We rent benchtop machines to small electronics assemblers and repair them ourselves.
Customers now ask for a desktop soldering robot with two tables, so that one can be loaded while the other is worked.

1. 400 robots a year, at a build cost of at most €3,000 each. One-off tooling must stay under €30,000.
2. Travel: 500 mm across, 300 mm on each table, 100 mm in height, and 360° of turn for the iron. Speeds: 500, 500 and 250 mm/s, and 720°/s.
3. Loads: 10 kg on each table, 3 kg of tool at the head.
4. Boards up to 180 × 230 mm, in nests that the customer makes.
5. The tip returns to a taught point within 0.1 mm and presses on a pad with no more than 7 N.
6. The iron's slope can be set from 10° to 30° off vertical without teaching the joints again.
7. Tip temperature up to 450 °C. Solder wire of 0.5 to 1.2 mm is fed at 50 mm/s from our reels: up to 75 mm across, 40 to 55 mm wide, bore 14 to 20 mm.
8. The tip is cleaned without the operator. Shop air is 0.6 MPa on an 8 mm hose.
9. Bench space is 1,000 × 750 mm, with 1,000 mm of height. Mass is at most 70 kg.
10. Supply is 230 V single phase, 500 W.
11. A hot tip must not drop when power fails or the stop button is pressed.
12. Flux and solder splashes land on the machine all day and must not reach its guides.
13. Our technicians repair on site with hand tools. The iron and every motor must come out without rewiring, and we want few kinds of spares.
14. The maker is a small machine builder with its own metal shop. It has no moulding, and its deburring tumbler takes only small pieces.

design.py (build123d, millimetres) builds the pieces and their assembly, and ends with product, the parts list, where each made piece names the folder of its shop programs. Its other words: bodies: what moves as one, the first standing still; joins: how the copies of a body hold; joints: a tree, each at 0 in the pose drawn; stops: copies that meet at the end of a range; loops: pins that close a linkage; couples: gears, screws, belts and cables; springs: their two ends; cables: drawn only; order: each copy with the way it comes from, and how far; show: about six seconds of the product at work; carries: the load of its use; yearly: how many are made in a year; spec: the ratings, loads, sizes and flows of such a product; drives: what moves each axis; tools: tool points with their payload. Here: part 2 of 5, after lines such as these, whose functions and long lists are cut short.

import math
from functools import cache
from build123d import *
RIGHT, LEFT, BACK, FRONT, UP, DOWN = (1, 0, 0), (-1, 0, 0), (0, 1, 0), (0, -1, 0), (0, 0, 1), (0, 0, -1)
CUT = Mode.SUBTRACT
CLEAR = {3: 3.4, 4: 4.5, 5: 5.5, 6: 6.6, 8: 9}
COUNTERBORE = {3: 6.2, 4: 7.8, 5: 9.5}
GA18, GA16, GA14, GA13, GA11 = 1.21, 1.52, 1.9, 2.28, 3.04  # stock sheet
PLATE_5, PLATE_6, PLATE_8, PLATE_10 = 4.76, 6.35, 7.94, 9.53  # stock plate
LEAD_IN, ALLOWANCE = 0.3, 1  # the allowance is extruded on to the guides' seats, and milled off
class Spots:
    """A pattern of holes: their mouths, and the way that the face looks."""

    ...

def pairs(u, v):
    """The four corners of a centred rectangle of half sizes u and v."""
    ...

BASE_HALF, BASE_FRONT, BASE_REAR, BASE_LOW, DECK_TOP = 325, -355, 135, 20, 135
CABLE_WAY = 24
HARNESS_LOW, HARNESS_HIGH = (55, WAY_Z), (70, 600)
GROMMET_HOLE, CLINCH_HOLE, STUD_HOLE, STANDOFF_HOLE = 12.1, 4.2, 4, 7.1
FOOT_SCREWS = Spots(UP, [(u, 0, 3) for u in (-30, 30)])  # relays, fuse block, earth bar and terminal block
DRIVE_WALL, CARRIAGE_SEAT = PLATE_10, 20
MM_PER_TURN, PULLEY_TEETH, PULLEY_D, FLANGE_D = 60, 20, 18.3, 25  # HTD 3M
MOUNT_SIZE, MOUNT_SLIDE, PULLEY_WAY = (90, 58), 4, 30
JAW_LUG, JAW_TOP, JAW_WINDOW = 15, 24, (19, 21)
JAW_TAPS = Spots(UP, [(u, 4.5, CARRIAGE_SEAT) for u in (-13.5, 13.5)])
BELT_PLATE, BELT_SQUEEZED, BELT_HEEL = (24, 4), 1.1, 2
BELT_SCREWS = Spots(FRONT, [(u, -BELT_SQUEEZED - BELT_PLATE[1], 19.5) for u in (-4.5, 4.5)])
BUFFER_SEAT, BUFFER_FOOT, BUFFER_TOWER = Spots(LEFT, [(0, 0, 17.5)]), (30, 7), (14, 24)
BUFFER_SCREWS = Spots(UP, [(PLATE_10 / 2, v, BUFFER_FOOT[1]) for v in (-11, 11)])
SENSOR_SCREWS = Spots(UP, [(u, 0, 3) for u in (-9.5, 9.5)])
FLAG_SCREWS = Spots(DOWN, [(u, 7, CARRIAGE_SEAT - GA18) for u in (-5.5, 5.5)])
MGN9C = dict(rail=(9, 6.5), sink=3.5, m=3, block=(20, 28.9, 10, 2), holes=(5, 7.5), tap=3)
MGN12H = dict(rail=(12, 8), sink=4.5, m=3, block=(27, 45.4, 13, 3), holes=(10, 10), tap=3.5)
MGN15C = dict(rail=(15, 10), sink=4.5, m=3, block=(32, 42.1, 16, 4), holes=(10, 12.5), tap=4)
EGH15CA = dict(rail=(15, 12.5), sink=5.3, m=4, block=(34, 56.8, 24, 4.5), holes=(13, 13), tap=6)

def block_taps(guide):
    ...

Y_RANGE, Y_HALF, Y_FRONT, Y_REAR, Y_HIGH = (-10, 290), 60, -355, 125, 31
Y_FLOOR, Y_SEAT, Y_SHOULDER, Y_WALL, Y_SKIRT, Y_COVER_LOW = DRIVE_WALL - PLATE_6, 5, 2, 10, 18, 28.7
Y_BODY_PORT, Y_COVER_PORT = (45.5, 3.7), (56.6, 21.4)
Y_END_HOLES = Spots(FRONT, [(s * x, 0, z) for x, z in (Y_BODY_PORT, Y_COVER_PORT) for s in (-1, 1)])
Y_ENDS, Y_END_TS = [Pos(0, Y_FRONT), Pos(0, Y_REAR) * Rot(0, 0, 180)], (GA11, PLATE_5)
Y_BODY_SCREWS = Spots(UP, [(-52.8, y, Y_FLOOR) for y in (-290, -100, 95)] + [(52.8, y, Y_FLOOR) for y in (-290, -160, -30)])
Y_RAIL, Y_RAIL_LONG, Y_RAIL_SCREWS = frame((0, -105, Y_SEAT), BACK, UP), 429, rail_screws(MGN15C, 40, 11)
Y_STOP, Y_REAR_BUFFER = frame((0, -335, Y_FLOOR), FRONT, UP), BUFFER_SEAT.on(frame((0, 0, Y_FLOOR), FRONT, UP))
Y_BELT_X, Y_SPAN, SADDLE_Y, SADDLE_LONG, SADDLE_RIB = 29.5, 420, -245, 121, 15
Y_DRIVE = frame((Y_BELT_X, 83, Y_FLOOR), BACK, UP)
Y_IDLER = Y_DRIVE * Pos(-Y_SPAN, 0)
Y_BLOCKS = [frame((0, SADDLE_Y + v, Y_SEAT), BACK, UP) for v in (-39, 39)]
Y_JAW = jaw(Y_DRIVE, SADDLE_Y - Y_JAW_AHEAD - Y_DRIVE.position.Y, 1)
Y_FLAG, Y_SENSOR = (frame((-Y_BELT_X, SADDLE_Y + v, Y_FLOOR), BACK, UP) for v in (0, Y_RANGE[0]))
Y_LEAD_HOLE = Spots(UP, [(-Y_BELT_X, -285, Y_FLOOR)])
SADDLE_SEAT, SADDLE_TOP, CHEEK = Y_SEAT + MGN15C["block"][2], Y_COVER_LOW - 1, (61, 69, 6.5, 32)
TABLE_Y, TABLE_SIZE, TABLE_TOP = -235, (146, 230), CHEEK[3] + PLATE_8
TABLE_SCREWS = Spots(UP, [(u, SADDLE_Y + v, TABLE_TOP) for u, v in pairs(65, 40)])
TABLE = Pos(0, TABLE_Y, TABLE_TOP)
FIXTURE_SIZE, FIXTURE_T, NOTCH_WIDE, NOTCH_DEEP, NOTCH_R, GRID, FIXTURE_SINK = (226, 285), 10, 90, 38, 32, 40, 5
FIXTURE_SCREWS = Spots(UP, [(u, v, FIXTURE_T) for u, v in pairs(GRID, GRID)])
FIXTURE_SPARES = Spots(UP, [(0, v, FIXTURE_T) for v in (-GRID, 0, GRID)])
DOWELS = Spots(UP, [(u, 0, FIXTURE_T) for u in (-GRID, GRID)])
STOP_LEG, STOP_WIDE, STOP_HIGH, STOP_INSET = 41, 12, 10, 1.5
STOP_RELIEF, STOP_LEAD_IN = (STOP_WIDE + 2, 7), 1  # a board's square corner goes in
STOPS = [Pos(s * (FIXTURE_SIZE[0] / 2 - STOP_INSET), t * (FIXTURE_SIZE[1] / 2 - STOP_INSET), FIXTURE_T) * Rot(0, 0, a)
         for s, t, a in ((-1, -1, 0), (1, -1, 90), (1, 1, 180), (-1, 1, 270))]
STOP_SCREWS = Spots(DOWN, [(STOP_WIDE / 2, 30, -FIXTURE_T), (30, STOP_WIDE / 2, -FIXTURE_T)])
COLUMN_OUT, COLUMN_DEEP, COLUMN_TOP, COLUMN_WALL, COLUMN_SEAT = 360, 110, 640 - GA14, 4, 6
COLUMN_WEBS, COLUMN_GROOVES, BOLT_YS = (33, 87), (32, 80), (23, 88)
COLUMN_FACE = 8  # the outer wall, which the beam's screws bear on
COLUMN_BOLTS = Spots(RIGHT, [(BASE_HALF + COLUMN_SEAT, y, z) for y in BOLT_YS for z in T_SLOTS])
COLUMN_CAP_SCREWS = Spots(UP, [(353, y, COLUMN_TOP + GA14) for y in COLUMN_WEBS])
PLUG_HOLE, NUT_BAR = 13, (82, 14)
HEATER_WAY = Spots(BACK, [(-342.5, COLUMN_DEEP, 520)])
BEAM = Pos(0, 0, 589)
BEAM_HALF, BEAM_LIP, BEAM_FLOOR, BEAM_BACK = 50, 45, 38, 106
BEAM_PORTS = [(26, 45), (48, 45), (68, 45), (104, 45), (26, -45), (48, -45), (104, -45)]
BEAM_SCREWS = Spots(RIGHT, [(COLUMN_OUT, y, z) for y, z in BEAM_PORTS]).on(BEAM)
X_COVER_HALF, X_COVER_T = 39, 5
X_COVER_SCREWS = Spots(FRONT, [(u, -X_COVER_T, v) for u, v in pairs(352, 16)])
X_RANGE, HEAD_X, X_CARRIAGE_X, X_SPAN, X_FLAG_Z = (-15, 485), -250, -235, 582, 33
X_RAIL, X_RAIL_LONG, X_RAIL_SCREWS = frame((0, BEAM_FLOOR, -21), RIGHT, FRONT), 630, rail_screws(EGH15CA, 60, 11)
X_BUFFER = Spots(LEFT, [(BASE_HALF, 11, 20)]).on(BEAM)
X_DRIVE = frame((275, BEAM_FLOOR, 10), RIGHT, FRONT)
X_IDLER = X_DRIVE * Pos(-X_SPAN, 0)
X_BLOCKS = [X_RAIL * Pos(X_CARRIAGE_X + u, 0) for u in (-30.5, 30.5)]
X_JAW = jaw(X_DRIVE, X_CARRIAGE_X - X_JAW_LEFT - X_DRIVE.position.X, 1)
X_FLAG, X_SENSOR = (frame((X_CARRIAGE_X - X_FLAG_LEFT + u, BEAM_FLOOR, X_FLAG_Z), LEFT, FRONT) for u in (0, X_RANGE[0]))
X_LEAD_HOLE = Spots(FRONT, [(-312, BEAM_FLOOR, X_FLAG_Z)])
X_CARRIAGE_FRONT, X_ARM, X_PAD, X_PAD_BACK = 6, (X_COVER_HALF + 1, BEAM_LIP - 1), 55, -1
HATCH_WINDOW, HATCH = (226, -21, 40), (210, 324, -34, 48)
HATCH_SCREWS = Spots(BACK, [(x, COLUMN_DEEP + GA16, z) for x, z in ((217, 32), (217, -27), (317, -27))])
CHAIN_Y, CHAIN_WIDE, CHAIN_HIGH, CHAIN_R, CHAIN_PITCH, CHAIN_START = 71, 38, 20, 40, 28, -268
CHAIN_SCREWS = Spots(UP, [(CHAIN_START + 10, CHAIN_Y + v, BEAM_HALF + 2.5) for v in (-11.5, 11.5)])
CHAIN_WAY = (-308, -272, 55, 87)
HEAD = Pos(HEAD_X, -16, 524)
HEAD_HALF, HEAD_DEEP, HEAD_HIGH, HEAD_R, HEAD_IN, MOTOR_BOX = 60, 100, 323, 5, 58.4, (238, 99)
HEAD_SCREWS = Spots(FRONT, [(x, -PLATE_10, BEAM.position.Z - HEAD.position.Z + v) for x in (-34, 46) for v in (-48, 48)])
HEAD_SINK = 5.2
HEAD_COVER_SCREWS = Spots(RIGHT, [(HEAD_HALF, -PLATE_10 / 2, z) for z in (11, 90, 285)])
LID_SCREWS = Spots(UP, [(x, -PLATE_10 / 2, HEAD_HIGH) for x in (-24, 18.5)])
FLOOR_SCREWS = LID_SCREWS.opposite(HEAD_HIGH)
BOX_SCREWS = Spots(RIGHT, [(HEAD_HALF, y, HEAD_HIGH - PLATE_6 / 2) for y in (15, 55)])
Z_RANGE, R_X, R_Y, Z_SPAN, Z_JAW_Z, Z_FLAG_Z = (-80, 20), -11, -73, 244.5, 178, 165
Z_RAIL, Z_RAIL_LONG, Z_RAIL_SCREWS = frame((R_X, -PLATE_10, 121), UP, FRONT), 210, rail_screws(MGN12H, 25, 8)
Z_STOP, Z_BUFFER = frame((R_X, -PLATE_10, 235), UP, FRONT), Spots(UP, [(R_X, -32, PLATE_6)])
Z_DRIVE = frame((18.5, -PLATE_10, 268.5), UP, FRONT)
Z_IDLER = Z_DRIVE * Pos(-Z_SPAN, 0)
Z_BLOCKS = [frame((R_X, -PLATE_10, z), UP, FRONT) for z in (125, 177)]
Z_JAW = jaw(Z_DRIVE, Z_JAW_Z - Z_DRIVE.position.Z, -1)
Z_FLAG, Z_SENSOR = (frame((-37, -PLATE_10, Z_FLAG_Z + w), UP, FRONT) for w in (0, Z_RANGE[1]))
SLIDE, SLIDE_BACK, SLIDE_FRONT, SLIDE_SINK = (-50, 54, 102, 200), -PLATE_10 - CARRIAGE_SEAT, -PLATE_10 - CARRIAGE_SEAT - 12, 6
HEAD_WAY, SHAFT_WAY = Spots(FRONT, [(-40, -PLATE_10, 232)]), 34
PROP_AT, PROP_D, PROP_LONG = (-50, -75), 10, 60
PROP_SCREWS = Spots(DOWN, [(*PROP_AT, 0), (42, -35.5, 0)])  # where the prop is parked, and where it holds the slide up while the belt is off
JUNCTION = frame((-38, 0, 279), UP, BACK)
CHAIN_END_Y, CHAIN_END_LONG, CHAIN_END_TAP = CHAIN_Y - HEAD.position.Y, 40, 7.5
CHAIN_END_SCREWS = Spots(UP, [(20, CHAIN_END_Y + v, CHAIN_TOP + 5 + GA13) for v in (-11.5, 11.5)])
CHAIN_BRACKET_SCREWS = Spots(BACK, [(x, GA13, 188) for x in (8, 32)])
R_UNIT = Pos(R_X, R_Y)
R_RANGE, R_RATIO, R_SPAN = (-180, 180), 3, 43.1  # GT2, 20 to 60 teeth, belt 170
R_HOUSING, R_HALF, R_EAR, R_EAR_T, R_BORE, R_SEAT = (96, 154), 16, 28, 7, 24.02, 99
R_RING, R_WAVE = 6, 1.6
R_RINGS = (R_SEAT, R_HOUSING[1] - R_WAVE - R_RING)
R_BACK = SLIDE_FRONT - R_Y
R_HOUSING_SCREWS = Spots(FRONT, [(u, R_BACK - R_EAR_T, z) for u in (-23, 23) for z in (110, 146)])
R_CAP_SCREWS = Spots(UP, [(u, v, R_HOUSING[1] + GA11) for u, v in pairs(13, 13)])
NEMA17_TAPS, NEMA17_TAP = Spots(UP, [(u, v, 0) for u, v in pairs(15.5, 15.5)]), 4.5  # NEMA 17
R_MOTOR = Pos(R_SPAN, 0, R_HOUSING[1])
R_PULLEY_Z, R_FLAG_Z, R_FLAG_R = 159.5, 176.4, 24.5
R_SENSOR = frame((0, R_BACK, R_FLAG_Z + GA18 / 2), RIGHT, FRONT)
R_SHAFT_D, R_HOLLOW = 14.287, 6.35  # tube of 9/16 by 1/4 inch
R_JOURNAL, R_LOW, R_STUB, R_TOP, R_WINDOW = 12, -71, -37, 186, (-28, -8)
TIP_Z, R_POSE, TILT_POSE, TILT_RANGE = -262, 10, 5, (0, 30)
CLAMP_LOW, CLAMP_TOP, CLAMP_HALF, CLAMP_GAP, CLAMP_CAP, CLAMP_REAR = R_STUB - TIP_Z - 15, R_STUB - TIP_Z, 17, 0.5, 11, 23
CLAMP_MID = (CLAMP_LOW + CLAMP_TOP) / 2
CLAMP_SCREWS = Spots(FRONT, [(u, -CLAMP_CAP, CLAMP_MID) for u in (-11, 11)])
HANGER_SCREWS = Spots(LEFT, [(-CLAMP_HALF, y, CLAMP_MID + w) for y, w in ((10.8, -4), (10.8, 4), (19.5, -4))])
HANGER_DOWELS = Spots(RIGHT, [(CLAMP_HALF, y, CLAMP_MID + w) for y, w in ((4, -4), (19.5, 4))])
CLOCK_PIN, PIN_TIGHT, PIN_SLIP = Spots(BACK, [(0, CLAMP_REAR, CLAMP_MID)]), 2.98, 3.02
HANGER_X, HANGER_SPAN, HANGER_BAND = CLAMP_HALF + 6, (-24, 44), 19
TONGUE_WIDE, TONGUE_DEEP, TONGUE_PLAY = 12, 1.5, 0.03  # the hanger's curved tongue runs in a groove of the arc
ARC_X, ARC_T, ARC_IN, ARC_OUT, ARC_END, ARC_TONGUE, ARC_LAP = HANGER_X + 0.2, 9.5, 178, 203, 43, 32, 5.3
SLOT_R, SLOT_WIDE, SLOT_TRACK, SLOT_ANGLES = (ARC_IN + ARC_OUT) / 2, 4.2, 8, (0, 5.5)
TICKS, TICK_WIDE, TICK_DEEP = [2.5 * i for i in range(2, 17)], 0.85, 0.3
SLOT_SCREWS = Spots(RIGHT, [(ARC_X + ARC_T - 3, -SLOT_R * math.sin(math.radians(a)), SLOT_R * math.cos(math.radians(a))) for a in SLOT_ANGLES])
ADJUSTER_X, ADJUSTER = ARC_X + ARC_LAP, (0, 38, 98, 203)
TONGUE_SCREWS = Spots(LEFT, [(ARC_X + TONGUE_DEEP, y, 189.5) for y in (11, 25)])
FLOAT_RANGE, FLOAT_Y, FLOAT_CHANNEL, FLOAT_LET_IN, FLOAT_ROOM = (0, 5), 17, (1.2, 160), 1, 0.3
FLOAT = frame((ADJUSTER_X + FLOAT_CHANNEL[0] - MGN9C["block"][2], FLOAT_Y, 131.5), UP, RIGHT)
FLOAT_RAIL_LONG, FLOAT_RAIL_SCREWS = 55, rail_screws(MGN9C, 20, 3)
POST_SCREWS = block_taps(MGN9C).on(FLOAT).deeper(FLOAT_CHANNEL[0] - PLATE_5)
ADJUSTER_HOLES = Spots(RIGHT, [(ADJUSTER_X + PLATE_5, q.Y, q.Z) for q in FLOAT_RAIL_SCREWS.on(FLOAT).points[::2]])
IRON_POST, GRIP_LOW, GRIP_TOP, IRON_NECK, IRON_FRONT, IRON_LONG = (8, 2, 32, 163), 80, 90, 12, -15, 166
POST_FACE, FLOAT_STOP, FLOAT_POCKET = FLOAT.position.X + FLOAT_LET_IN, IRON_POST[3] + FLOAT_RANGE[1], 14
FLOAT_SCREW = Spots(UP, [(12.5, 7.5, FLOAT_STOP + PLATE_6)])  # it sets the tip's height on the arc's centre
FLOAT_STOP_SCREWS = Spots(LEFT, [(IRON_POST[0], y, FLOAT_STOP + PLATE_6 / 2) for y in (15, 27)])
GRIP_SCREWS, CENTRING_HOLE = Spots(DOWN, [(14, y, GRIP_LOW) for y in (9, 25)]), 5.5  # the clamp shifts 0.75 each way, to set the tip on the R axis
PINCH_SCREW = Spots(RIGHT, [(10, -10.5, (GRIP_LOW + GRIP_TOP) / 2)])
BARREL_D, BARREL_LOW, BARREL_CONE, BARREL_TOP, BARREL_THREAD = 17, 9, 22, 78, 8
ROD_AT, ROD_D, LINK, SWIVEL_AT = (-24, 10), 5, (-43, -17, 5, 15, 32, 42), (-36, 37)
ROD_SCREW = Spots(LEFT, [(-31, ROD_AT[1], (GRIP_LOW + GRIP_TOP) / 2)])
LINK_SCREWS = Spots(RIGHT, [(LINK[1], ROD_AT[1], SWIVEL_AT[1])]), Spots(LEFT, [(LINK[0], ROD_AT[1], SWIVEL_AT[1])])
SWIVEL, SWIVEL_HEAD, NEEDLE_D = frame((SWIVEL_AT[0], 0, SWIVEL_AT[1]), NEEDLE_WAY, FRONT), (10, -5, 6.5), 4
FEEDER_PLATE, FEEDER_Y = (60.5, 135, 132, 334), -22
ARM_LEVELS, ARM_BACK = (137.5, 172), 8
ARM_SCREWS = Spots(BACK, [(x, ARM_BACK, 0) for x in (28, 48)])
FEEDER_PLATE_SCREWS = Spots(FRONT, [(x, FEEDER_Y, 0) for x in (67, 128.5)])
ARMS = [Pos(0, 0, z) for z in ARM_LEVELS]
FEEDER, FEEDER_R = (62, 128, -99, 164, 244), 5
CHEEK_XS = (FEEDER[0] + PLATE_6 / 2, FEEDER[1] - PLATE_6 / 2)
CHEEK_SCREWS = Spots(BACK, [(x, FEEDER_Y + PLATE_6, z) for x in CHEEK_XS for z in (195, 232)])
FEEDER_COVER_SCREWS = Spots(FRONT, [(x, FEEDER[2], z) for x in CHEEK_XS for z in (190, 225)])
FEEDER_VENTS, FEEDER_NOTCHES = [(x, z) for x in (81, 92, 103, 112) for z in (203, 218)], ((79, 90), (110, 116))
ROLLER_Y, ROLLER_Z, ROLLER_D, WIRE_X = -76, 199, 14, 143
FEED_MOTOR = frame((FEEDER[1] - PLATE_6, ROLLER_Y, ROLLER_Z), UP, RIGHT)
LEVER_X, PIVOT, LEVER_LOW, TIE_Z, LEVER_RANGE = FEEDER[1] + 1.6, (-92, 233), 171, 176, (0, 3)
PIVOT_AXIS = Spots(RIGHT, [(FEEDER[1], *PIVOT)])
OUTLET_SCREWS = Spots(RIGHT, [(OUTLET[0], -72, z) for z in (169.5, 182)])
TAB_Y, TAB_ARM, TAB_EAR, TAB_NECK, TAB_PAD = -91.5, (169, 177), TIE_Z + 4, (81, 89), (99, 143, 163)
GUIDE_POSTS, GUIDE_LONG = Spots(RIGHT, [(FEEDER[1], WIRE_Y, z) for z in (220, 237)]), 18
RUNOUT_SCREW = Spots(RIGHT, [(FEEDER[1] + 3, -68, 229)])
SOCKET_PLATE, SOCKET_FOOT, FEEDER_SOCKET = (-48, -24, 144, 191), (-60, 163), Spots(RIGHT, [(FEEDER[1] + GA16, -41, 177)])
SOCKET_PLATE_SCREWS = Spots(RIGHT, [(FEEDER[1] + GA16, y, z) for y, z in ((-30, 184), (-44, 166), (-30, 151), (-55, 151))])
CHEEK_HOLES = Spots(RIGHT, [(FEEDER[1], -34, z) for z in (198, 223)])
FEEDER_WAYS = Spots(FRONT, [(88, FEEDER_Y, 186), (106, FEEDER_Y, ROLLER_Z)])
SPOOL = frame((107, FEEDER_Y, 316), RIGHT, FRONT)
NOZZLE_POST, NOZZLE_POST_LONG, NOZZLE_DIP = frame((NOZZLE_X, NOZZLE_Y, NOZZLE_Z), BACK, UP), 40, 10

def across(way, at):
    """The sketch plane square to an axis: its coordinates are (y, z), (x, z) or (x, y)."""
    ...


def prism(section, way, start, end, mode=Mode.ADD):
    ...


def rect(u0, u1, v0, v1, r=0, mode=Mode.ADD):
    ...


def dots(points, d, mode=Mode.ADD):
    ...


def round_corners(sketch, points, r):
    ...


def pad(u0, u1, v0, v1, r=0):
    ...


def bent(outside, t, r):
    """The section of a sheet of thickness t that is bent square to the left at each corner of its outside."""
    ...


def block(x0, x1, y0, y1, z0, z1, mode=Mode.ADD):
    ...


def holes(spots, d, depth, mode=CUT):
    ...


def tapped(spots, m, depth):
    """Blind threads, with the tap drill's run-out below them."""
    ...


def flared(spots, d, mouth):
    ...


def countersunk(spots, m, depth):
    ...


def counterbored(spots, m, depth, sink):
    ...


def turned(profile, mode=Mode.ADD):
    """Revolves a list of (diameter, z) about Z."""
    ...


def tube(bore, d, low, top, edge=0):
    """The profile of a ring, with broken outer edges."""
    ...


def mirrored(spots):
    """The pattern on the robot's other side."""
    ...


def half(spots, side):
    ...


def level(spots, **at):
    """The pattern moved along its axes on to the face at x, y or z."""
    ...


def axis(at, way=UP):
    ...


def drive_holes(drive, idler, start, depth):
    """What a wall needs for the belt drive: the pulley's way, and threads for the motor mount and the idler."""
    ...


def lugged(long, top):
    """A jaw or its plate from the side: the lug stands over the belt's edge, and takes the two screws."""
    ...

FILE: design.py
def make_belt_plate():
    """Rocks on its heel as the screws are tightened, and squeezes the belt's teeth into the jaw."""
    with BuildPart() as p:
        prism(lugged(BELT_PLATE[0], CARRIAGE_SEAT - 0.5), BACK, -BELT_SQUEEZED - BELT_PLATE[1], -BELT_SQUEEZED)
        block(-JAW_LUG / 2, JAW_LUG / 2, -BELT_SQUEEZED, 0, JAW_TOP - BELT_HEEL, JAW_TOP)
        holes(BELT_SCREWS, CLEAR[3], BELT_PLATE[1])
    return p.part


def jaw_window(at, way):
    """The window in a carriage for the belt clamp's lugs."""
    a, b = (across(way, 0).to_local_coords((at * Pos(u, v)).position) for u, v in pairs(JAW_WINDOW[0] / 2, JAW_WINDOW[1] / 2)[::3])
    return pad(a.X, b.X, a.Y, b.Y, 3.3)


def make_buffer_block():
    with BuildPart() as p:
        with BuildSketch(across(RIGHT, 0)):
            for wide, high in (BUFFER_FOOT, BUFFER_TOWER):
                rect(-wide / 2, wide / 2, 0, high)
        extrude(amount=PLATE_10)
        holes(BUFFER_SEAT, 4, PLATE_10)
        holes(BUFFER_SCREWS, CLEAR[4], BUFFER_FOOT[1])
    return p.part


def make_home_flag():
    with BuildPart() as p:
        prism(bent([(11.5, CARRIAGE_SEAT), (-GA18 / 2, CARRIAGE_SEAT), (-GA18 / 2, 7)], GA18, 1), RIGHT, -10, 10)
        holes(FLAG_SCREWS, CLEAR[3], GA18)
    return p.part


# ---- Y modules
def y_body_section(spare=0):
    rail = MGN15C["rail"][0] / 2
    with BuildSketch() as s:
        rect(0, Y_HALF, 0, Y_FLOOR)
        rect(Y_HALF - 3, Y_HALF, 0, Y_WALL)
        rect(Y_BODY_PORT[0] - 3.2, Y_BODY_PORT[0] + 3.2, 0, 7)
        rect(0, rail + 2.5, 0, Y_SEAT + spare)
        mirror(about=Plane.YZ)
        rect(-rail - 2.5, spare - rail, 0, Y_SEAT + Y_SHOULDER)
    return s.sketch


def y_end_taps(port):
    for end in Y_ENDS:
        tapped(Spots(FRONT, [(s * port[0], 0, port[1]) for s in (-1, 1)]).on(end), 3, 8)


def pulley_slot():
    with BuildSketch() as s:
        with Locations((Y_BELT_X, Y_DRIVE.position.Y)):
            SlotCenterToCenter(MOUNT_SLIDE, FLANGE_D + 2, rotation=90)
    return s.sketch


def stop_seat():
    return pad(-BUFFER_FOOT[0] * 0.7, BUFFER_FOOT[0] * 0.7, Y_FRONT - 10, Y_STOP.position.Y + 1)


def make_y_body():
    with BuildPart() as p:
        prism(y_body_section(), BACK, Y_FRONT, Y_REAR)
        holes(level(Y_RAIL_SCREWS.on(Y_RAIL), z=Y_SEAT), 3, Y_SEAT)
        prism(stop_seat(), UP, Y_FLOOR, Y_WALL, CUT)
        holes(level(BUFFER_SCREWS.on(Y_STOP), z=Y_FLOOR), CLEAR[4], Y_FLOOR)
        holes(Y_BODY_SCREWS, CLEAR[4], Y_FLOOR)
        holes(axis(Y_IDLER), 5.1, Y_FLOOR)
        holes(level(SENSOR_SCREWS.on(Y_SENSOR), z=Y_FLOOR), CLEAR[3], Y_FLOOR)
        holes(Y_LEAD_HOLE, 9, Y_FLOOR)
        prism(pulley_slot(), UP, 0, Y_WALL, CUT)
        y_end_taps(Y_BODY_PORT)
    return p.part


def y_cover_section():
    with BuildSketch() as s:
        rect(0, Y_HALF, Y_COVER_LOW, Y_HIGH)
        rect(Y_HALF - 3, Y_HALF, Y_SKIRT, Y_HIGH)
        rect(Y_COVER_PORT[0] - 3.2, Y_HALF, Y_SKIRT, Y_COVER_PORT[1] + 3.2)
        round_corners(s, [(Y_HALF, Y_HIGH)], 2)
        mirror(about=Plane.YZ)
    return s.sketch


def make_y_cover():
    with BuildPart() as p:
        prism(y_cover_section(), BACK, Y_FRONT, Y_REAR)
        y_end_taps(Y_COVER_PORT)
    return p.part


def y_plate(t):
    with BuildPart() as p:
        prism(pad(-Y_HALF, Y_HALF, 0, Y_COVER_LOW, 1), BACK, -t, 0)
        holes(Y_END_HOLES.deeper(-t), CLEAR[3], t)
    return p.part


def make_y_end_plate():
    return y_plate(Y_END_TS[0])


def make_y_rear_plate():
    blank = y_plate(Y_END_TS[1])
    with BuildPart() as p:
        add(blank)
        holes(Y_REAR_BUFFER, 4, Y_END_TS[1])
    return p.part


def saddle_section(spare=0):
    step, arm = (47.5, 52.5), (Y_WALL + 1, Y_SKIRT - 1)
    with BuildSketch() as s:
        rect(0, SADDLE_RIB, SADDLE_SEAT - spare, SADDLE_TOP)
        rect(0, step[1], Y_FLOOR + CARRIAGE_SEAT, SADDLE_TOP)
        rect(*step, arm[0], SADDLE_TOP)
        rect(step[0], CHEEK[1], *arm)
        rect(*CHEEK[:3], CHEEK[3] + spare)
        mirror(about=Plane.YZ)
    return s.sketch


def make_y_saddle():
    with BuildPart() as p:
        prism(saddle_section(), BACK, SADDLE_Y - SADDLE_LONG / 2, SADDLE_Y + SADDLE_LONG / 2)
        prism(jaw_window(Y_JAW, UP), UP, SADDLE_SEAT, SADDLE_TOP, CUT)
        countersunk(level(block_taps(MGN15C).on(*Y_BLOCKS), z=SADDLE_TOP), 3, SADDLE_TOP - SADDLE_SEAT)
        countersunk(level(JAW_TAPS.on(Y_JAW), z=SADDLE_TOP), 3, SADDLE_TOP - SADDLE_SEAT)
        holes(FLAG_SCREWS.on(Y_FLAG).deeper(GA18), 3, SADDLE_TOP - SADDLE_SEAT)
        tapped(TABLE_SCREWS.deeper(PLATE_8), 4, 10)
    return p.part


def make_table():
    with BuildPart() as p:
        with BuildSketch():
            RectangleRounded(*TABLE_SIZE, 3)
        extrude(amount=-PLATE_8)
        countersunk(TABLE_SCREWS.on(TABLE.inverse()), 4, PLATE_8)
        holes(FIXTURE_SCREWS.deeper(FIXTURE_T), 4, PLATE_8)
        holes(FIXTURE_SPARES.deeper(FIXTURE_T), 4, PLATE_8)
        holes(DOWELS.deeper(FIXTURE_T), 3.98, PLATE_8)
    return p.part


def make_fixture():
    wide, long = FIXTURE_SIZE
    with BuildPart() as p:
        with BuildSketch():
            RectangleRounded(wide, long, 4)
            with Locations((0, -long / 2), (0, long / 2)):
                RectangleRounded(NOTCH_WIDE, 2 * NOTCH_DEEP, NOTCH_R, mode=CUT)
            with Locations((-wide / 2, 0), (wide / 2, 0)):
                RectangleRounded(2 * NOTCH_DEEP, NOTCH_WIDE, NOTCH_R, mode=CUT)
        extrude(amount=FIXTURE_T)
        counterbored(FIXTURE_SCREWS, 4, FIXTURE_T, FIXTURE_SINK)
        counterbored(FIXTURE_SPARES, 4, FIXTURE_T, FIXTURE_SINK)
        holes(DOWELS, 4.1, FIXTURE_T)
        holes(DOWELS, COUNTERBORE[4], FIXTURE_SINK)
        countersunk(STOP_SCREWS.on(*STOPS), 3, FIXTURE_T)
    return p.part


def stop_outline():
    corners = [(STOP_WIDE, STOP_LEG), (0, STOP_LEG), (0, 0), (STOP_LEG, 0), (STOP_LEG, STOP_WIDE)]
    at, d = STOP_RELIEF
    with BuildSketch() as s:
        Polygon(*corners, (STOP_WIDE, STOP_WIDE), align=None)
        round_corners(s, corners, 3.5)
        dots([(at, at)], d, CUT)
    return s.sketch


def make_corner_stop():
    with BuildPart() as p:
        prism(stop_outline(), UP, 0, STOP_HIGH)
        for way in (RIGHT, BACK):
            with BuildSketch(across(way, STOP_RELIEF[0])):
                Polygon((STOP_WIDE, STOP_HIGH), (STOP_WIDE - STOP_LEAD_IN, STOP_HIGH), (STOP_WIDE, STOP_HIGH - STOP_LEAD_IN), align=None)
            extrude(amount=STOP_LEG, dir=way, mode=CUT)
        holes(STOP_SCREWS.deeper(FIXTURE_T), 3, STOP_HIGH)
    return p.part


# ---- Columns and beam
def column_section():
    ports = [(q.X, q.Y) for q in COLUMN_CAP_SCREWS.points]
    with BuildSketch() as s:
        rect(BASE_HALF, COLUMN_OUT, 0, COLUMN_DEEP, 2)
        rect(BASE_HALF + COLUMN_SEAT, COLUMN_OUT - COLUMN_WALL - 0.6, COLUMN_WALL, COLUMN_DEEP - COLUMN_WALL, 1, CUT)
        rect(COLUMN_OUT - COLUMN_FACE, COLUMN_OUT - 2, 12, COLUMN_DEEP - COLUMN_WALL)
        for y in COLUMN_WEBS:
            rect(BASE_HALF, COLUMN_OUT, y - 1.5, y + 1.5)
        dots(ports, 7)
        for y in COLUMN_GROOVES:
            rect(COLUMN_OUT - 0.6, COLUMN_OUT, y - 4, y + 4, mode=CUT)
        for y in BOLT_YS:
            rect(BASE_HALF, BASE_HALF + 1, y - 1.25, y + 1.25, mode=CUT)
    return s.sketch


def make_right_column():
    wide = COLUMN_OUT - BASE_HALF
    with BuildPart() as p:
        prism(column_section(), UP, BASE_LOW, COLUMN_TOP)
        holes(level(COLUMN_BOLTS, x=COLUMN_OUT), PLUG_HOLE, wide - COLUMN_SEAT)
        holes(COLUMN_BOLTS, CLEAR[6], COLUMN_SEAT)
        holes(BEAM_SCREWS, CLEAR[4], wide)
        holes(X_BUFFER, 4, COLUMN_SEAT)
        holes(half(X_COVER_SCREWS, 1).on(BEAM).deeper(X_COVER_T), 4, COLUMN_WALL)
        tapped(COLUMN_CAP_SCREWS.deeper(GA14), 3, 8)
    return p.part


def make_left_column():
    right = make_right_column()
    with BuildPart() as p:
        mirror(right, about=Plane.YZ)
        holes(Spots(RIGHT, [(-BASE_HALF, *at) for at in (HARNESS_LOW, HARNESS_HIGH)]), CABLE_WAY, COLUMN_SEAT)
        holes(HEATER_WAY, GROMMET_HOLE, COLUMN_DEEP - COLUMN_WEBS[1] + 2)
    return p.part


def make_column_cap():
    with BuildPart() as p:
        prism(pad(BASE_HALF, COLUMN_OUT, 0, COLUMN_DEEP, 2), UP, -GA14, 0)
        holes(level(COLUMN_CAP_SCREWS, z=0), CLEAR[3], GA14)
    return p.part


X_SEAT, X_SHOULDER = [X_RAIL.position.Z + s * EGH15CA["rail"][0] / 2 for s in (-1, 1)], 3


def beam_section(spare=0):
    with BuildSketch() as s:
        rect(0, COLUMN_DEEP, -BEAM_HALF, BEAM_HALF, 1)
        for low, top, floor in ((-BEAM_LIP, X_SEAT[0], BEAM_FLOOR), (*X_SEAT, BEAM_FLOOR - spare), (X_SEAT[1], BEAM_LIP, BEAM_FLOOR)):
            rect(0, floor, low, top, mode=CUT)
        rect(BEAM_FLOOR + DRIVE_WALL, BEAM_BACK, -BEAM_LIP, BEAM_LIP, mode=CUT)
        rect(BEAM_FLOOR - X_SHOULDER, BEAM_FLOOR, X_SEAT[0] - X_SHOULDER, X_SEAT[0] + spare)
        dots(BEAM_PORTS, 9)
        dots(BEAM_PORTS, 3.3, CUT)
    return s.sketch


def motor_window():
    return pad(HATCH_WINDOW[0], BASE_HALF + 12, *HATCH_WINDOW[1:], 5)


def chain_way():
    return pad(*CHAIN_WAY, 6)


def make_beam():
    with BuildPart() as p:
        prism(beam_section(), RIGHT, -BASE_HALF, BASE_HALF)
        ends = Spots(RIGHT, [(BASE_HALF, y, z) for y, z in BEAM_PORTS])
        holes(ends, 4, 12)
        holes(mirrored(ends), 4, 12)
        holes(level(X_RAIL_SCREWS.on(X_RAIL), y=BEAM_FLOOR), 4, DRIVE_WALL)
        drive_holes(X_DRIVE, X_IDLER, 0, DRIVE_WALL)
        holes(level(SENSOR_SCREWS.on(X_SENSOR), y=BEAM_FLOOR), 3, DRIVE_WALL)
        holes(X_LEAD_HOLE, GROMMET_HOLE, DRIVE_WALL)
        prism(motor_window(), BACK, BEAM_BACK, COLUMN_DEEP, CUT)
        holes(HATCH_SCREWS.deeper(GA16), 3, COLUMN_DEEP - BEAM_BACK)
        prism(chain_way(), UP, BEAM_LIP - 5, BEAM_HALF, CUT)
        holes(level(CHAIN_SCREWS, z=BEAM_HALF), 4, BEAM_HALF - BEAM_LIP)
    return p.part


def x_cover_section():
    with BuildSketch() as s:
        with BuildLine():
            Polyline((-2.5, X_COVER_HALF), (0, X_COVER_HALF), (0, 0), (-X_COVER_T, 0), (-X_COVER_T, 21))
            TangentArc((-X_COVER_T, 21), (-2.5, X_COVER_HALF), tangent=(0, 1))
        make_face()
        mirror(about=Plane.XZ)
    return s.sketch


def make_x_cover():
    with BuildPart() as p:
        prism(x_cover_section(), RIGHT, -COLUMN_OUT, COLUMN_OUT)
        holes(X_COVER_SCREWS, CLEAR[4], X_COVER_T)
    return p.part


def make_motor_hatch():
    with BuildPart() as p:
        with BuildSketch(across(BACK, COLUMN_DEEP + GA16)):
            rect(*HATCH, 3)
            with Locations(*[(X_DRIVE.position.X, z) for z in range(-10, 31, 10)]):
                SlotOverall(60, 4, mode=CUT)
        extrude(amount=GA16)
        holes(HATCH_SCREWS, CLEAR[3], GA16)
    return p.part


def make_x_carriage():
    seat, boss, face = BEAM_FLOOR - EGH15CA["block"][2], BEAM_FLOOR - CARRIAGE_SEAT, HEAD.position.Y
    x0, x1 = X_CARRIAGE_X - 60, X_CARRIAGE_X + 60
    with BuildPart() as p:
        block(x0, x1, X_CARRIAGE_FRONT, seat, -X_ARM[1], X_ARM[1])
        block(x0, x1, seat, boss, X_RAIL.position.Z + EGH15CA["block"][0] / 2, X_ARM[1])
        for s in (-1, 1):
            block(x0, HEAD_X + 55, face, X_CARRIAGE_FRONT, s * X_ARM[0], s * X_ARM[1])
            block(x0, HEAD_X + 55, face, X_PAD_BACK, s * X_ARM[0], s * X_PAD)
        prism(jaw_window(X_JAW, BACK), BACK, X_CARRIAGE_FRONT, boss, CUT)
        countersunk(level(block_taps(EGH15CA).on(*X_BLOCKS), y=X_CARRIAGE_FRONT), 4, seat - X_CARRIAGE_FRONT)
        countersunk(level(JAW_TAPS.on(X_JAW), y=X_CARRIAGE_FRONT), 3, boss - X_CARRIAGE_FRONT)
        tapped(FLAG_SCREWS.on(X_FLAG).deeper(GA18), 3, 6)
        holes(HEAD_SCREWS.deeper(PLATE_10).on(BEAM.inverse() * HEAD), 5, X_PAD_BACK - face)
    return p.part


# ---- Head
def make_back_plate():
    with BuildPart() as p:
        block(-HEAD_IN, HEAD_IN, -PLATE_10, 0, PLATE_6, HEAD_HIGH - PLATE_6)
        counterbored(HEAD_SCREWS, 5, PLATE_10, HEAD_SINK)
        holes(level(Z_RAIL_SCREWS.on(Z_RAIL), y=-PLATE_10), 3, PLATE_10)
        holes(level(BUFFER_SCREWS.on(Z_STOP), y=-PLATE_10), 4, PLATE_10)
        drive_holes(Z_DRIVE, Z_IDLER, 0, PLATE_10)
        holes(level(SENSOR_SCREWS.on(Z_SENSOR), y=-PLATE_10), 3, PLATE_10)
        holes(HEAD_WAY, CABLE_WAY, PLATE_10)
        holes(level(FOOT_SCREWS.on(JUNCTION), y=0), 3, PLATE_10)
        holes(level(ARM_SCREWS.on(*ARMS), y=0), 4, PLATE_10)
        holes(CHAIN_BRACKET_SCREWS.deeper(GA13), 4, PLATE_10)
        for side in (HEAD_COVER_SCREWS, mirrored(HEAD_COVER_SCREWS)):
            tapped(side.deeper(HEAD_HALF - HEAD_IN), 3, 6)
        for end in (LID_SCREWS, FLOOR_SCREWS):
            tapped(end.deeper(PLATE_6), 4, 7)
    return p.part


def make_head_cover():
    with BuildPart() as p:
        prism(bent([(-HEAD_HALF, 0), (-HEAD_HALF, -HEAD_DEEP), (HEAD_HALF, -HEAD_DEEP), (HEAD_HALF, 0)], GA16, HEAD_R), UP, 0, HEAD_HIGH)
        holes(HEAD_COVER_SCREWS, CLEAR[3], GA16)
        holes(mirrored(HEAD_COVER_SCREWS), CLEAR[3], GA16)
    return p.part


def head_plan(rear):
    front = -HEAD_DEEP + GA16 + 0.3
    with BuildSketch() as s:
        rect(-HEAD_IN, HEAD_IN, front, rear)
        round_corners(s, [(-HEAD_IN, front), (HEAD_IN, front)] + [(u * HEAD_IN, rear) for u in (-1, 1) if rear], HEAD_R)
    return s.sketch


def make_head_lid():
    with BuildPart() as p:
        prism(head_plan(MOTOR_BOX[1] - GA16 - 0.3), UP, HEAD_HIGH - PLATE_6, HEAD_HIGH)
        countersunk(LID_SCREWS, 4, PLATE_6)
        for side in (BOX_SCREWS, mirrored(BOX_SCREWS)):
            tapped(side.deeper(HEAD_HALF - HEAD_IN), 3, 6)
    return p.part


def make_head_floor():
    with BuildPart() as p:
        prism(head_plan(0), UP, 0, PLATE_6)
        countersunk(FLOOR_SCREWS, 4, PLATE_6)
        countersunk(PROP_SCREWS, 4, PLATE_6)
        holes(axis((R_X, R_Y, PLATE_6)), SHAFT_WAY, PLATE_6)
        holes(Z_BUFFER, 4, PLATE_6)
    return p.part


def make_motor_box():
    low, rear = MOTOR_BOX
    with BuildPart() as p:
        prism(bent([(HEAD_HALF, 1), (HEAD_HALF, rear), (-HEAD_HALF, rear), (-HEAD_HALF, 1)], GA16, HEAD_R), UP, low, HEAD_HIGH + 2)
        holes(BOX_SCREWS, CLEAR[3], GA16)
        holes(mirrored(BOX_SCREWS), CLEAR[3], GA16)
        with BuildSketch(across(BACK, rear)):
            with Locations(*[(x, low + 40) for x in range(-36, 37, 12)]):
                SlotOverall(50, 4, rotation=90)
        extrude(amount=GA16, mode=CUT)
    return p.part


def make_chain_bracket():
    top = CHAIN_END_SCREWS.points[0].Z
    with BuildPart() as p:
        prism(bent([(CHAIN_END_Y + CHAIN_WIDE / 2, top), (0, top), (0, 180)], GA13, 2.5), RIGHT, 0, CHAIN_END_LONG)
        holes(CHAIN_BRACKET_SCREWS, CLEAR[4], GA13)
        holes(CHAIN_END_SCREWS, CLEAR[4], GA13)
    return p.part


def make_z_slide():
    seat, wide = -PLATE_10 - MGN12H["block"][2], MGN12H["block"][0]
    with BuildPart() as p:
        prism(pad(*SLIDE, 2), BACK, SLIDE_FRONT, SLIDE_BACK)
        block(R_X - wide / 2, R_X + wide / 2, SLIDE_BACK, seat, *SLIDE[2:])
        prism(jaw_window(Z_JAW, BACK), BACK, SLIDE_FRONT, SLIDE_BACK, CUT)
        counterbored(level(block_taps(MGN12H).on(*Z_BLOCKS), y=SLIDE_FRONT), 3, seat - SLIDE_FRONT, SLIDE_SINK)
        countersunk(level(JAW_TAPS.on(Z_JAW), y=SLIDE_FRONT), 3, SLIDE_BACK - SLIDE_FRONT)
        holes(R_HOUSING_SCREWS.on(R_UNIT).deeper(R_EAR_T), 4, SLIDE_BACK - SLIDE_FRONT)
        tapped(SENSOR_SCREWS.on(R_UNIT * R_SENSOR).deeper(3), 3, 10.5)
        tapped(FLAG_SCREWS.on(Z_FLAG).deeper(GA18), 3, 6)
    return p.part


SLIDE_PROP = tube(0, PROP_D, 0, PROP_LONG, 0.5)


def make_slide_prop():
    with BuildPart() as p:
        turned(SLIDE_PROP)
        tapped(axis((0, 0, 0), DOWN), 4, 7)
    return p.part


def coil(spring):
    with BuildPart() as p:
        turned(tube(spring["outer"] - 2 * spring["wire"], spring["outer"], 0, spring["fitted_length"]))
    return p.part


# ---- R axis
def make_r_housing():
    low, top = R_HOUSING
    with BuildPart() as p:
        block(-R_HALF, R_HALF, -R_HALF, R_BACK, low, top)
        block(-R_EAR, R_EAR, R_BACK - R_EAR_T, R_BACK, low, top)
        holes(axis((0, 0, top)), R_BORE, top - R_SEAT)
        flared(axis((0, 0, top)), R_BORE, R_BORE + 1)
        holes(axis((0, 0, top)), 21.5, top - low)
        holes(R_HOUSING_SCREWS, CLEAR[4], R_EAR_T)
        tapped(R_CAP_SCREWS.deeper(GA11), 3, 7)
    return p.part


def make_r_motor_plate():
    """Presses the wave spring on the upper bearing, and carries the motor in slots."""
    with BuildPart() as p:
        with BuildSketch(across(UP, R_HOUSING[1])):
            rect(-R_HALF - 1, R_SPAN + 23, -21, 21, 3)
            Circle(17 / 2, mode=CUT)
            with Locations((R_SPAN, 0)):
                SlotCenterToCenter(2, 22.4, mode=CUT)
            with Locations(*[(q.X, q.Y) for q in NEMA17_TAPS.on(R_MOTOR).points]):
                SlotCenterToCenter(2, CLEAR[3], mode=CUT)
        extrude(amount=GA11)
        holes(R_CAP_SCREWS, CLEAR[3], GA11)
    return p.part


R_FLAT, R_MOUTH = R_JOURNAL / 2 - 0.5, 7.5
R_SHAFT = [(R_HOLLOW, R_LOW), (R_JOURNAL - 1, R_LOW), (R_JOURNAL, R_LOW + 0.5), (R_JOURNAL, R_STUB), (R_SHAFT_D, R_STUB), (R_SHAFT_D, R_SEAT),
           (R_JOURNAL, R_SEAT), (R_JOURNAL, R_TOP - 0.8), (R_JOURNAL - 1.6, R_TOP), (R_MOUTH, R_TOP), (R_HOLLOW, R_TOP - 1)]

R_INNER_SLEEVE = tube(12.1, 15.5, R_RINGS[0] + R_RING, R_RINGS[1], LEAD_IN)
R_SPACER = tube(12.1, 15.5, R_RINGS[1] + R_RING, R_PULLEY_Z, LEAD_IN)


def shaft_flat():
    return pad(-R_JOURNAL, R_JOURNAL, R_PULLEY_Z + 9, R_TOP + R_JOURNAL)


def shaft_window():
    with BuildSketch() as s:
        with Locations((0, sum(R_WINDOW) / 2)):
            SlotOverall(R_WINDOW[1] - R_WINDOW[0], 6, rotation=90)
    return s.sketch


def make_r_shaft():
    """The iron's lead comes down the bore and leaves by the window, so that it rises and turns with the iron."""
    with BuildPart() as p:
        turned(R_SHAFT)
        prism(shaft_flat(), RIGHT, R_FLAT, R_JOURNAL, CUT)
        prism(shaft_window(), RIGHT, 0, R_SHAFT_D, CUT)
        holes(axis((R_JOURNAL / 2, 0, TIP_Z + CLAMP_MID), RIGHT), PIN_SLIP, R_JOURNAL / 2)
    return p.part


def make_r_inner_sleeve():
    with BuildPart() as p:
        turned(R_INNER_SLEEVE)
    return p.part


def make_r_spacer():
    with BuildPart() as p:
        turned(R_SPACER)
    return p.part


def make_r_flag():
    """A half disc, clocked by the shaft's flat. Its edge is home; the sensor is dark on one side of it and clear on the other."""
    with BuildPart() as p:
        with BuildSketch(across(UP, R_FLAG_Z)):
            Circle(R_FLAG_R)
            Rectangle(4 * R_FLAG_R, 2 * R_FLAG_R, rotation=-R_POSE, align=(Align.CENTER, Align.MIN), mode=CUT)
            Circle(11)
            Circle(12.2 / 2, mode=CUT)
            rect(R_FLAT + 0.1, 7, -4, 4)
        extrude(amount=GA18)
    return p.part


# ---- Iron
def clamp_half(y0, y1):
    with BuildSketch() as s:
        rect(-CLAMP_HALF, CLAMP_HALF, y0, y1)
        Circle(R_JOURNAL / 2, mode=CUT)
    return s.sketch


def make_shaft_clamp():
    with BuildPart() as p:
        prism(clamp_half(CLAMP_GAP, CLAMP_REAR), UP, CLAMP_LOW, CLAMP_TOP)
        tapped(level(CLAMP_SCREWS, y=CLAMP_GAP), 3, 6)
        holes(HANGER_SCREWS, CLEAR[3], 2 * CLAMP_HALF)
        holes(HANGER_DOWELS, PIN_TIGHT, 7)
        holes(CLOCK_PIN, PIN_TIGHT, CLAMP_REAR)
    return p.part


def make_clamp_cap():
    with BuildPart() as p:
        prism(clamp_half(-CLAMP_CAP, -CLAMP_GAP), UP, CLAMP_LOW, CLAMP_TOP)
        holes(CLAMP_SCREWS, CLEAR[3], CLAMP_CAP)
    return p.part


def arc_band(wide, y0, y1):
    """A strip that is curved about the tip."""
    with BuildSketch() as s:
        Circle(SLOT_R + wide / 2)
        Circle(SLOT_R - wide / 2, mode=CUT)
        rect(y0, y1, 0, 2 * SLOT_R, mode=Mode.INTERSECT)
    return s.sketch


def arc_groove():
    return arc_band(TONGUE_WIDE, on_arc(SLOT_R, ARC_END + 6)[0], ARC_TONGUE + TONGUE_WIDE)


def make_hanger():
    band, rear = arc_band(HANGER_BAND, *HANGER_SPAN), CLAMP_REAR + 1
    with BuildPart() as p:
        with BuildSketch(across(RIGHT, CLAMP_HALF)) as s:
            add(band)
            rect(HANGER_SPAN[0], rear, SLOT_R, CLAMP_TOP, 1)
            fillet([v for v in s.vertices() if abs(v.X - rear) < 0.01 and v.Y < CLAMP_LOW], 3.5)
        extrude(amount=HANGER_X - CLAMP_HALF)
        prism(arc_band(TONGUE_WIDE - TONGUE_PLAY, *HANGER_SPAN), RIGHT, HANGER_X, ARC_X + TONGUE_DEEP)
        holes(level(HANGER_SCREWS, x=CLAMP_HALF), 3, HANGER_X - CLAMP_HALF)
        holes(level(HANGER_DOWELS, x=HANGER_X), PIN_SLIP, HANGER_X - CLAMP_HALF)
        holes(level(SLOT_SCREWS, x=ARC_X + TONGUE_DEEP), 4, ARC_X + TONGUE_DEEP - CLAMP_HALF)
    return p.part


def on_arc(r, angle):
    return -r * math.sin(math.radians(angle)), r * math.cos(math.radians(angle))


def arc_slot(wide):
    first, last = TILT_POSE + TILT_RANGE[0], TILT_POSE + SLOT_ANGLES[1] + TILT_RANGE[1]
    with BuildSketch() as s:
        with BuildLine() as path:
            CenterArc((0, 0), SLOT_R, 90 + first, last - first)
        SlotArc(path.line.edge(), wide)
    return s.sketch


def tick_ends(angle):
    return ARC_OUT - 2, ARC_OUT - (6 if angle % 5 == 0 else 4)


def make_arc():
    """Centred on the tip, so that tilting the iron leaves the taught point in place."""
    face = ARC_X + ARC_T
    with BuildPart() as p:
        with BuildSketch(across(RIGHT, ARC_X)):
            Circle(ARC_OUT)
            Circle(ARC_IN, mode=CUT)
            Polygon((0, 0), (ARC_TONGUE, 0), (ARC_TONGUE, 2 * ARC_OUT), on_arc(2 * ARC_OUT, ARC_END), align=None, mode=Mode.INTERSECT)
        extrude(amount=ARC_T)
        block(ADJUSTER_X, face, 0, ARC_TONGUE, 0, ARC_OUT, CUT)
        prism(arc_groove(), RIGHT, ARC_X, ARC_X + TONGUE_DEEP, CUT)
        prism(arc_slot(SLOT_WIDE), RIGHT, ARC_X, face, CUT)
        prism(arc_slot(SLOT_TRACK), RIGHT, SLOT_SCREWS.points[0].X, face, CUT)
        with BuildSketch(across(RIGHT, face)):
            for angle in TICKS:
                outer, inner = tick_ends(angle)
                with Locations(on_arc((outer + inner) / 2, angle)):
                    SlotCenterToCenter(outer - inner, TICK_WIDE, rotation=90 + angle)
        extrude(amount=-TICK_DEEP, mode=CUT)
        countersunk(TONGUE_SCREWS, 4, ARC_LAP - TONGUE_DEEP)
    return p.part


def channel(wide, top):
    """A part of the float's guide is screwed down against the front flank, which lines it up with the iron; the rear flank stands clear."""
    return pad(FLOAT_Y - wide / 2, FLOAT_Y + wide / 2 + FLOAT_ROOM, GRIP_LOW, top, 3.3)


def block_channel():
    return channel(MGN9C["block"][0], FLOAT_CHANNEL[1])


def rail_channel():
    return channel(MGN9C["rail"][0], ARC_IN)


def make_adjusting_plate():
    with BuildPart() as p:
        prism(pad(*ADJUSTER, 1), RIGHT, ADJUSTER_X, ADJUSTER_X + PLATE_5)
        prism(block_channel(), RIGHT, ADJUSTER_X, ADJUSTER_X + FLOAT_CHANNEL[0], CUT)
        holes(level(TONGUE_SCREWS, x=ADJUSTER_X), 4, PLATE_5)
        holes(level(FLOAT_STOP_SCREWS, x=ADJUSTER_X), 3, PLATE_5)
        holes(POST_SCREWS, CLEAR[3], PLATE_5)
        holes(ADJUSTER_HOLES, CLEAR[4], PLATE_5)
    return p.part


def make_iron_post():
    x0, y0, y1, top = IRON_POST
    with BuildPart() as p:
        block(x0, POST_FACE, y0, y1, GRIP_TOP, top)
        prism(rail_channel(), RIGHT, FLOAT.position.X, POST_FACE, CUT)
        tapped(level(FLOAT_RAIL_SCREWS.on(FLOAT), x=FLOAT.position.X), 3, 6)
        tapped(GRIP_SCREWS.deeper(GRIP_TOP - GRIP_LOW), 4, 10)
        holes(level(FLOAT_SCREW, z=top), FLOAT_SPRING["outer"] + 0.5, FLOAT_POCKET)
        tapped(level(FLOAT_SCREW, z=top - FLOAT_POCKET), 3, 12)
    return p.part


def make_float_stop():
    x0, y0, y1, _ = IRON_POST
    with BuildPart() as p:
        block(x0, ADJUSTER_X, y0, y1, FLOAT_STOP, FLOAT_STOP + PLATE_6)
        holes(FLOAT_SCREW, CLEAR[3], PLATE_6)
        holes(FLOAT_STOP_SCREWS, CLEAR[3], ADJUSTER_X - x0)
    return p.part


FLOAT_SPRING = dict(wire=0.4, outer=5, active_coils=12, free_length=24, fitted_length=FLOAT_POCKET + FLOAT_RANGE[1])  # 1.1 to 2.2 N


def make_float_spring():
    return coil(FLOAT_SPRING)


def make_iron_clamp():
    left, front, ear = ROD_SCREW.points[0].X, IRON_FRONT, PINCH_SCREW.points[0].X
    inner = [(-ear, 3), (IRON_POST[0], 17), (ear, IRON_POST[1])]
    corners = [(-ear, front), (ear, front), inner[2], (ADJUSTER_X, IRON_POST[1]), (ADJUSTER_X, IRON_POST[2]), (IRON_POST[0], IRON_POST[2]), inner[1],
               (left, 17), (left, 3), inner[0]]
    with BuildPart() as p:
        with BuildSketch(across(UP, GRIP_LOW)) as s:
            Polygon(*corners, align=None)
            round_corners(s, inner, 3.5)
            Circle(IRON_NECK / 2, mode=CUT)
            rect(-1.2, 1.2, front, 0, mode=CUT)
        extrude(amount=GRIP_TOP - GRIP_LOW)
        holes(GRIP_SCREWS, CENTRING_HOLE, GRIP_TOP - GRIP_LOW)
        holes(PINCH_SCREW, CLEAR[3], ear)
        holes(PINCH_SCREW.deeper(ear), 3, ear)
        holes(axis((*ROD_AT, GRIP_TOP)), ROD_D + 0.1, GRIP_TOP - GRIP_LOW)
        holes(ROD_SCREW, 3, ROD_AT[0] - left)
    return p.part


BARREL = [(6.2, BARREL_LOW), (8, BARREL_LOW), (BARREL_D - 2, BARREL_CONE), (BARREL_D, BARREL_CONE), (BARREL_D, BARREL_TOP - 0.5), (BARREL_D - 1, BARREL_TOP),
          (IRON_NECK, BARREL_TOP), (IRON_NECK, BARREL_TOP - BARREL_THREAD), (11, BARREL_TOP - BARREL_THREAD), (11, BARREL_CONE + 2), (6.2, BARREL_CONE + 2)]
NEEDLE_ROD, SWIVEL_LONG = tube(0, ROD_D, LINK[4], GRIP_TOP + 3, 0.5), LINK[3] + 1


def make_barrel():
    with BuildPart() as p:
        turned(BARREL)
    return p.part


def make_needle_rod():
    with BuildPart() as p:
        turned(NEEDLE_ROD)
    return p.part


def make_needle_link():
    with BuildPart() as p:
        block(*LINK)
        holes(axis((*ROD_AT, LINK[5])), ROD_D + 0.1, LINK[5] - LINK[4])
        holes(axis((SWIVEL_AT[0], LINK[2], SWIVEL_AT[1]), FRONT), ROD_D + 0.1, LINK[3] - LINK[2])
        holes(LINK_SCREWS[0], 3, LINK[1] - ROD_AT[0])
        holes(LINK_SCREWS[1], 3, SWIVEL_AT[0] - LINK[0])
    return p.part


def swivel_profile(long):
    d, low, top = SWIVEL_HEAD
    return [(0, -long), (ROD_D - 1, -long), (ROD_D, 0.5 - long), (ROD_D, low), (d, low), (d, top - 0.5), (d - 1, top), (0, top)]


def swivel(long, dip=0):
    """A pin whose head takes a 4 mm tube, pinched by a screw from its end."""
    d, _, top = SWIVEL_HEAD
    with BuildPart() as p:
        turned(swivel_profile(long))
        holes(axis((d, 0, 0), RIGHT).on(Rot(0, dip, 0)), NEEDLE_D + 0.1, 2 * d)
        holes(axis((0, 0, top)), 3, top)
    return p.part


def make_needle_swivel():
    return swivel(SWIVEL_LONG)


def make_nozzle_post():
    return swivel(NOZZLE_POST_LONG, NOZZLE_DIP)


# ---- Wire feeder
def make_feeder_plate():
    with BuildPart() as p:
        prism(pad(*FEEDER_PLATE, 4), BACK, FEEDER_Y, FEEDER_Y + PLATE_6)
        countersunk(FEEDER_PLATE_SCREWS.on(*ARMS), 4, PLATE_6)
        holes(CHEEK_SCREWS, CLEAR[3], PLATE_6)
        holes(axis(SPOOL, FRONT), CLEAR[5], PLATE_6)
        holes(FEEDER_WAYS, GROMMET_HOLE, PLATE_6)
    return p.part


def make_feeder_arm():
    x0, x1, front = FEEDER_PLATE[0], FEEDER_PLATE[1] - 2.5, FEEDER_Y + PLATE_6
    with BuildPart() as p:
        with BuildSketch(across(UP, -PLATE_10 / 2)):
            Polygon((20, 0), (x0, 0), (x0, front), (x1, front), (x1, front + 8), (x1 - 4.5, front + 13), (x0 + 15, ARM_BACK), (20, ARM_BACK), align=None)
        extrude(amount=PLATE_10)
        holes(ARM_SCREWS, CLEAR[4], ARM_BACK)
        tapped(FEEDER_PLATE_SCREWS.deeper(PLATE_6), 4, 6.5)
    return p.part


def feeder_cheek(side):
    x, front, low, top = CHEEK_XS[side], FEEDER[2] + GA18, FEEDER[3] + GA18 + 0.2, FEEDER[4] - GA18 - 0.2
    with BuildPart() as p:
        with BuildSketch(across(RIGHT, x - PLATE_6 / 2)) as s:
            rect(front, FEEDER_Y, low, top)
            round_corners(s, [(front, low), (front, top)], FEEDER_R + 0.5)
        extrude(amount=PLATE_6)
        tapped(level(CHEEK_SCREWS, x=x, y=FEEDER_Y), 3, 7)
        tapped(level(FEEDER_COVER_SCREWS, x=x, y=front), 3, 5.5)
    return p.part


def make_inner_cheek():
    return feeder_cheek(0)


def make_outer_cheek():
    blank = feeder_cheek(1)
    with BuildPart() as p:
        add(blank)
        prism(pad(SOCKET_FOOT[0], FEEDER_Y, SOCKET_PLATE[2], TIE_Z, 4), RIGHT, FEEDER[1] - PLATE_6, FEEDER[1])
        block(FEEDER[1] - PLATE_6, FEEDER[1], FEEDER[2], TAB_Y + 1, FEEDER[3], TAB_ARM[1] + 1, CUT)  # the release tab's way
        holes(level(FEEDER_SOCKET, x=FEEDER[1]), 10, PLATE_6)
        holes(CHEEK_HOLES, 2.5, PLATE_6)
        holes(axis((FEEDER[1], ROLLER_Y, ROLLER_Z), RIGHT), 22.4, PLATE_6)
        countersunk(NEMA17_TAPS.on(FEED_MOTOR).deeper(-PLATE_6), 3, PLATE_6)
        holes(GUIDE_POSTS, 4.98, PLATE_6)
        for spots in (PIVOT_AXIS, OUTLET_SCREWS, RUNOUT_SCREW, SOCKET_PLATE_SCREWS):
            holes(level(spots, x=FEEDER[1]), 3, PLATE_6)
    return p.part


def make_feeder_cover():
    x0, x1, front, low, top = FEEDER
    with BuildPart() as p:
        prism(bent([(FEEDER_Y - 0.5, top), (front, top), (front, low), (FEEDER_Y - 0.5, low)], GA18, FEEDER_R), RIGHT, x0, x1)
        holes(FEEDER_COVER_SCREWS, CLEAR[3], GA18)
        holes(Spots(FRONT, [(x, front, z) for x, z in FEEDER_VENTS]), 1.5, GA18)
        for u0, u1 in FEEDER_NOTCHES:
            block(u0, u1, front, front + 14, low, low + 16, CUT)
        block(*FEEDER_NOTCHES[0], front, FEEDER_Y, low, low + GA18, CUT)  # it slides on past the release tab
        block(x1 - PLATE_6 - 0.5, x1, SOCKET_FOOT[0] - 0.5, FEEDER_Y, low, low + GA18, CUT)
    return p.part


ROLLER_LOW, ROLLER_RIM, ROLLER_TOP, ROLLER_GROOVE = FEEDER[1] + 1 - FEED_MOTOR.position.X, WIRE_X - 4 - FEED_MOTOR.position.X, WIRE_X + 4 - FEED_MOTOR.position.X, 0.5
ROLLER_MID, ROLLER_ROOT = (ROLLER_RIM + ROLLER_TOP) / 2, ROLLER_D - 0.3
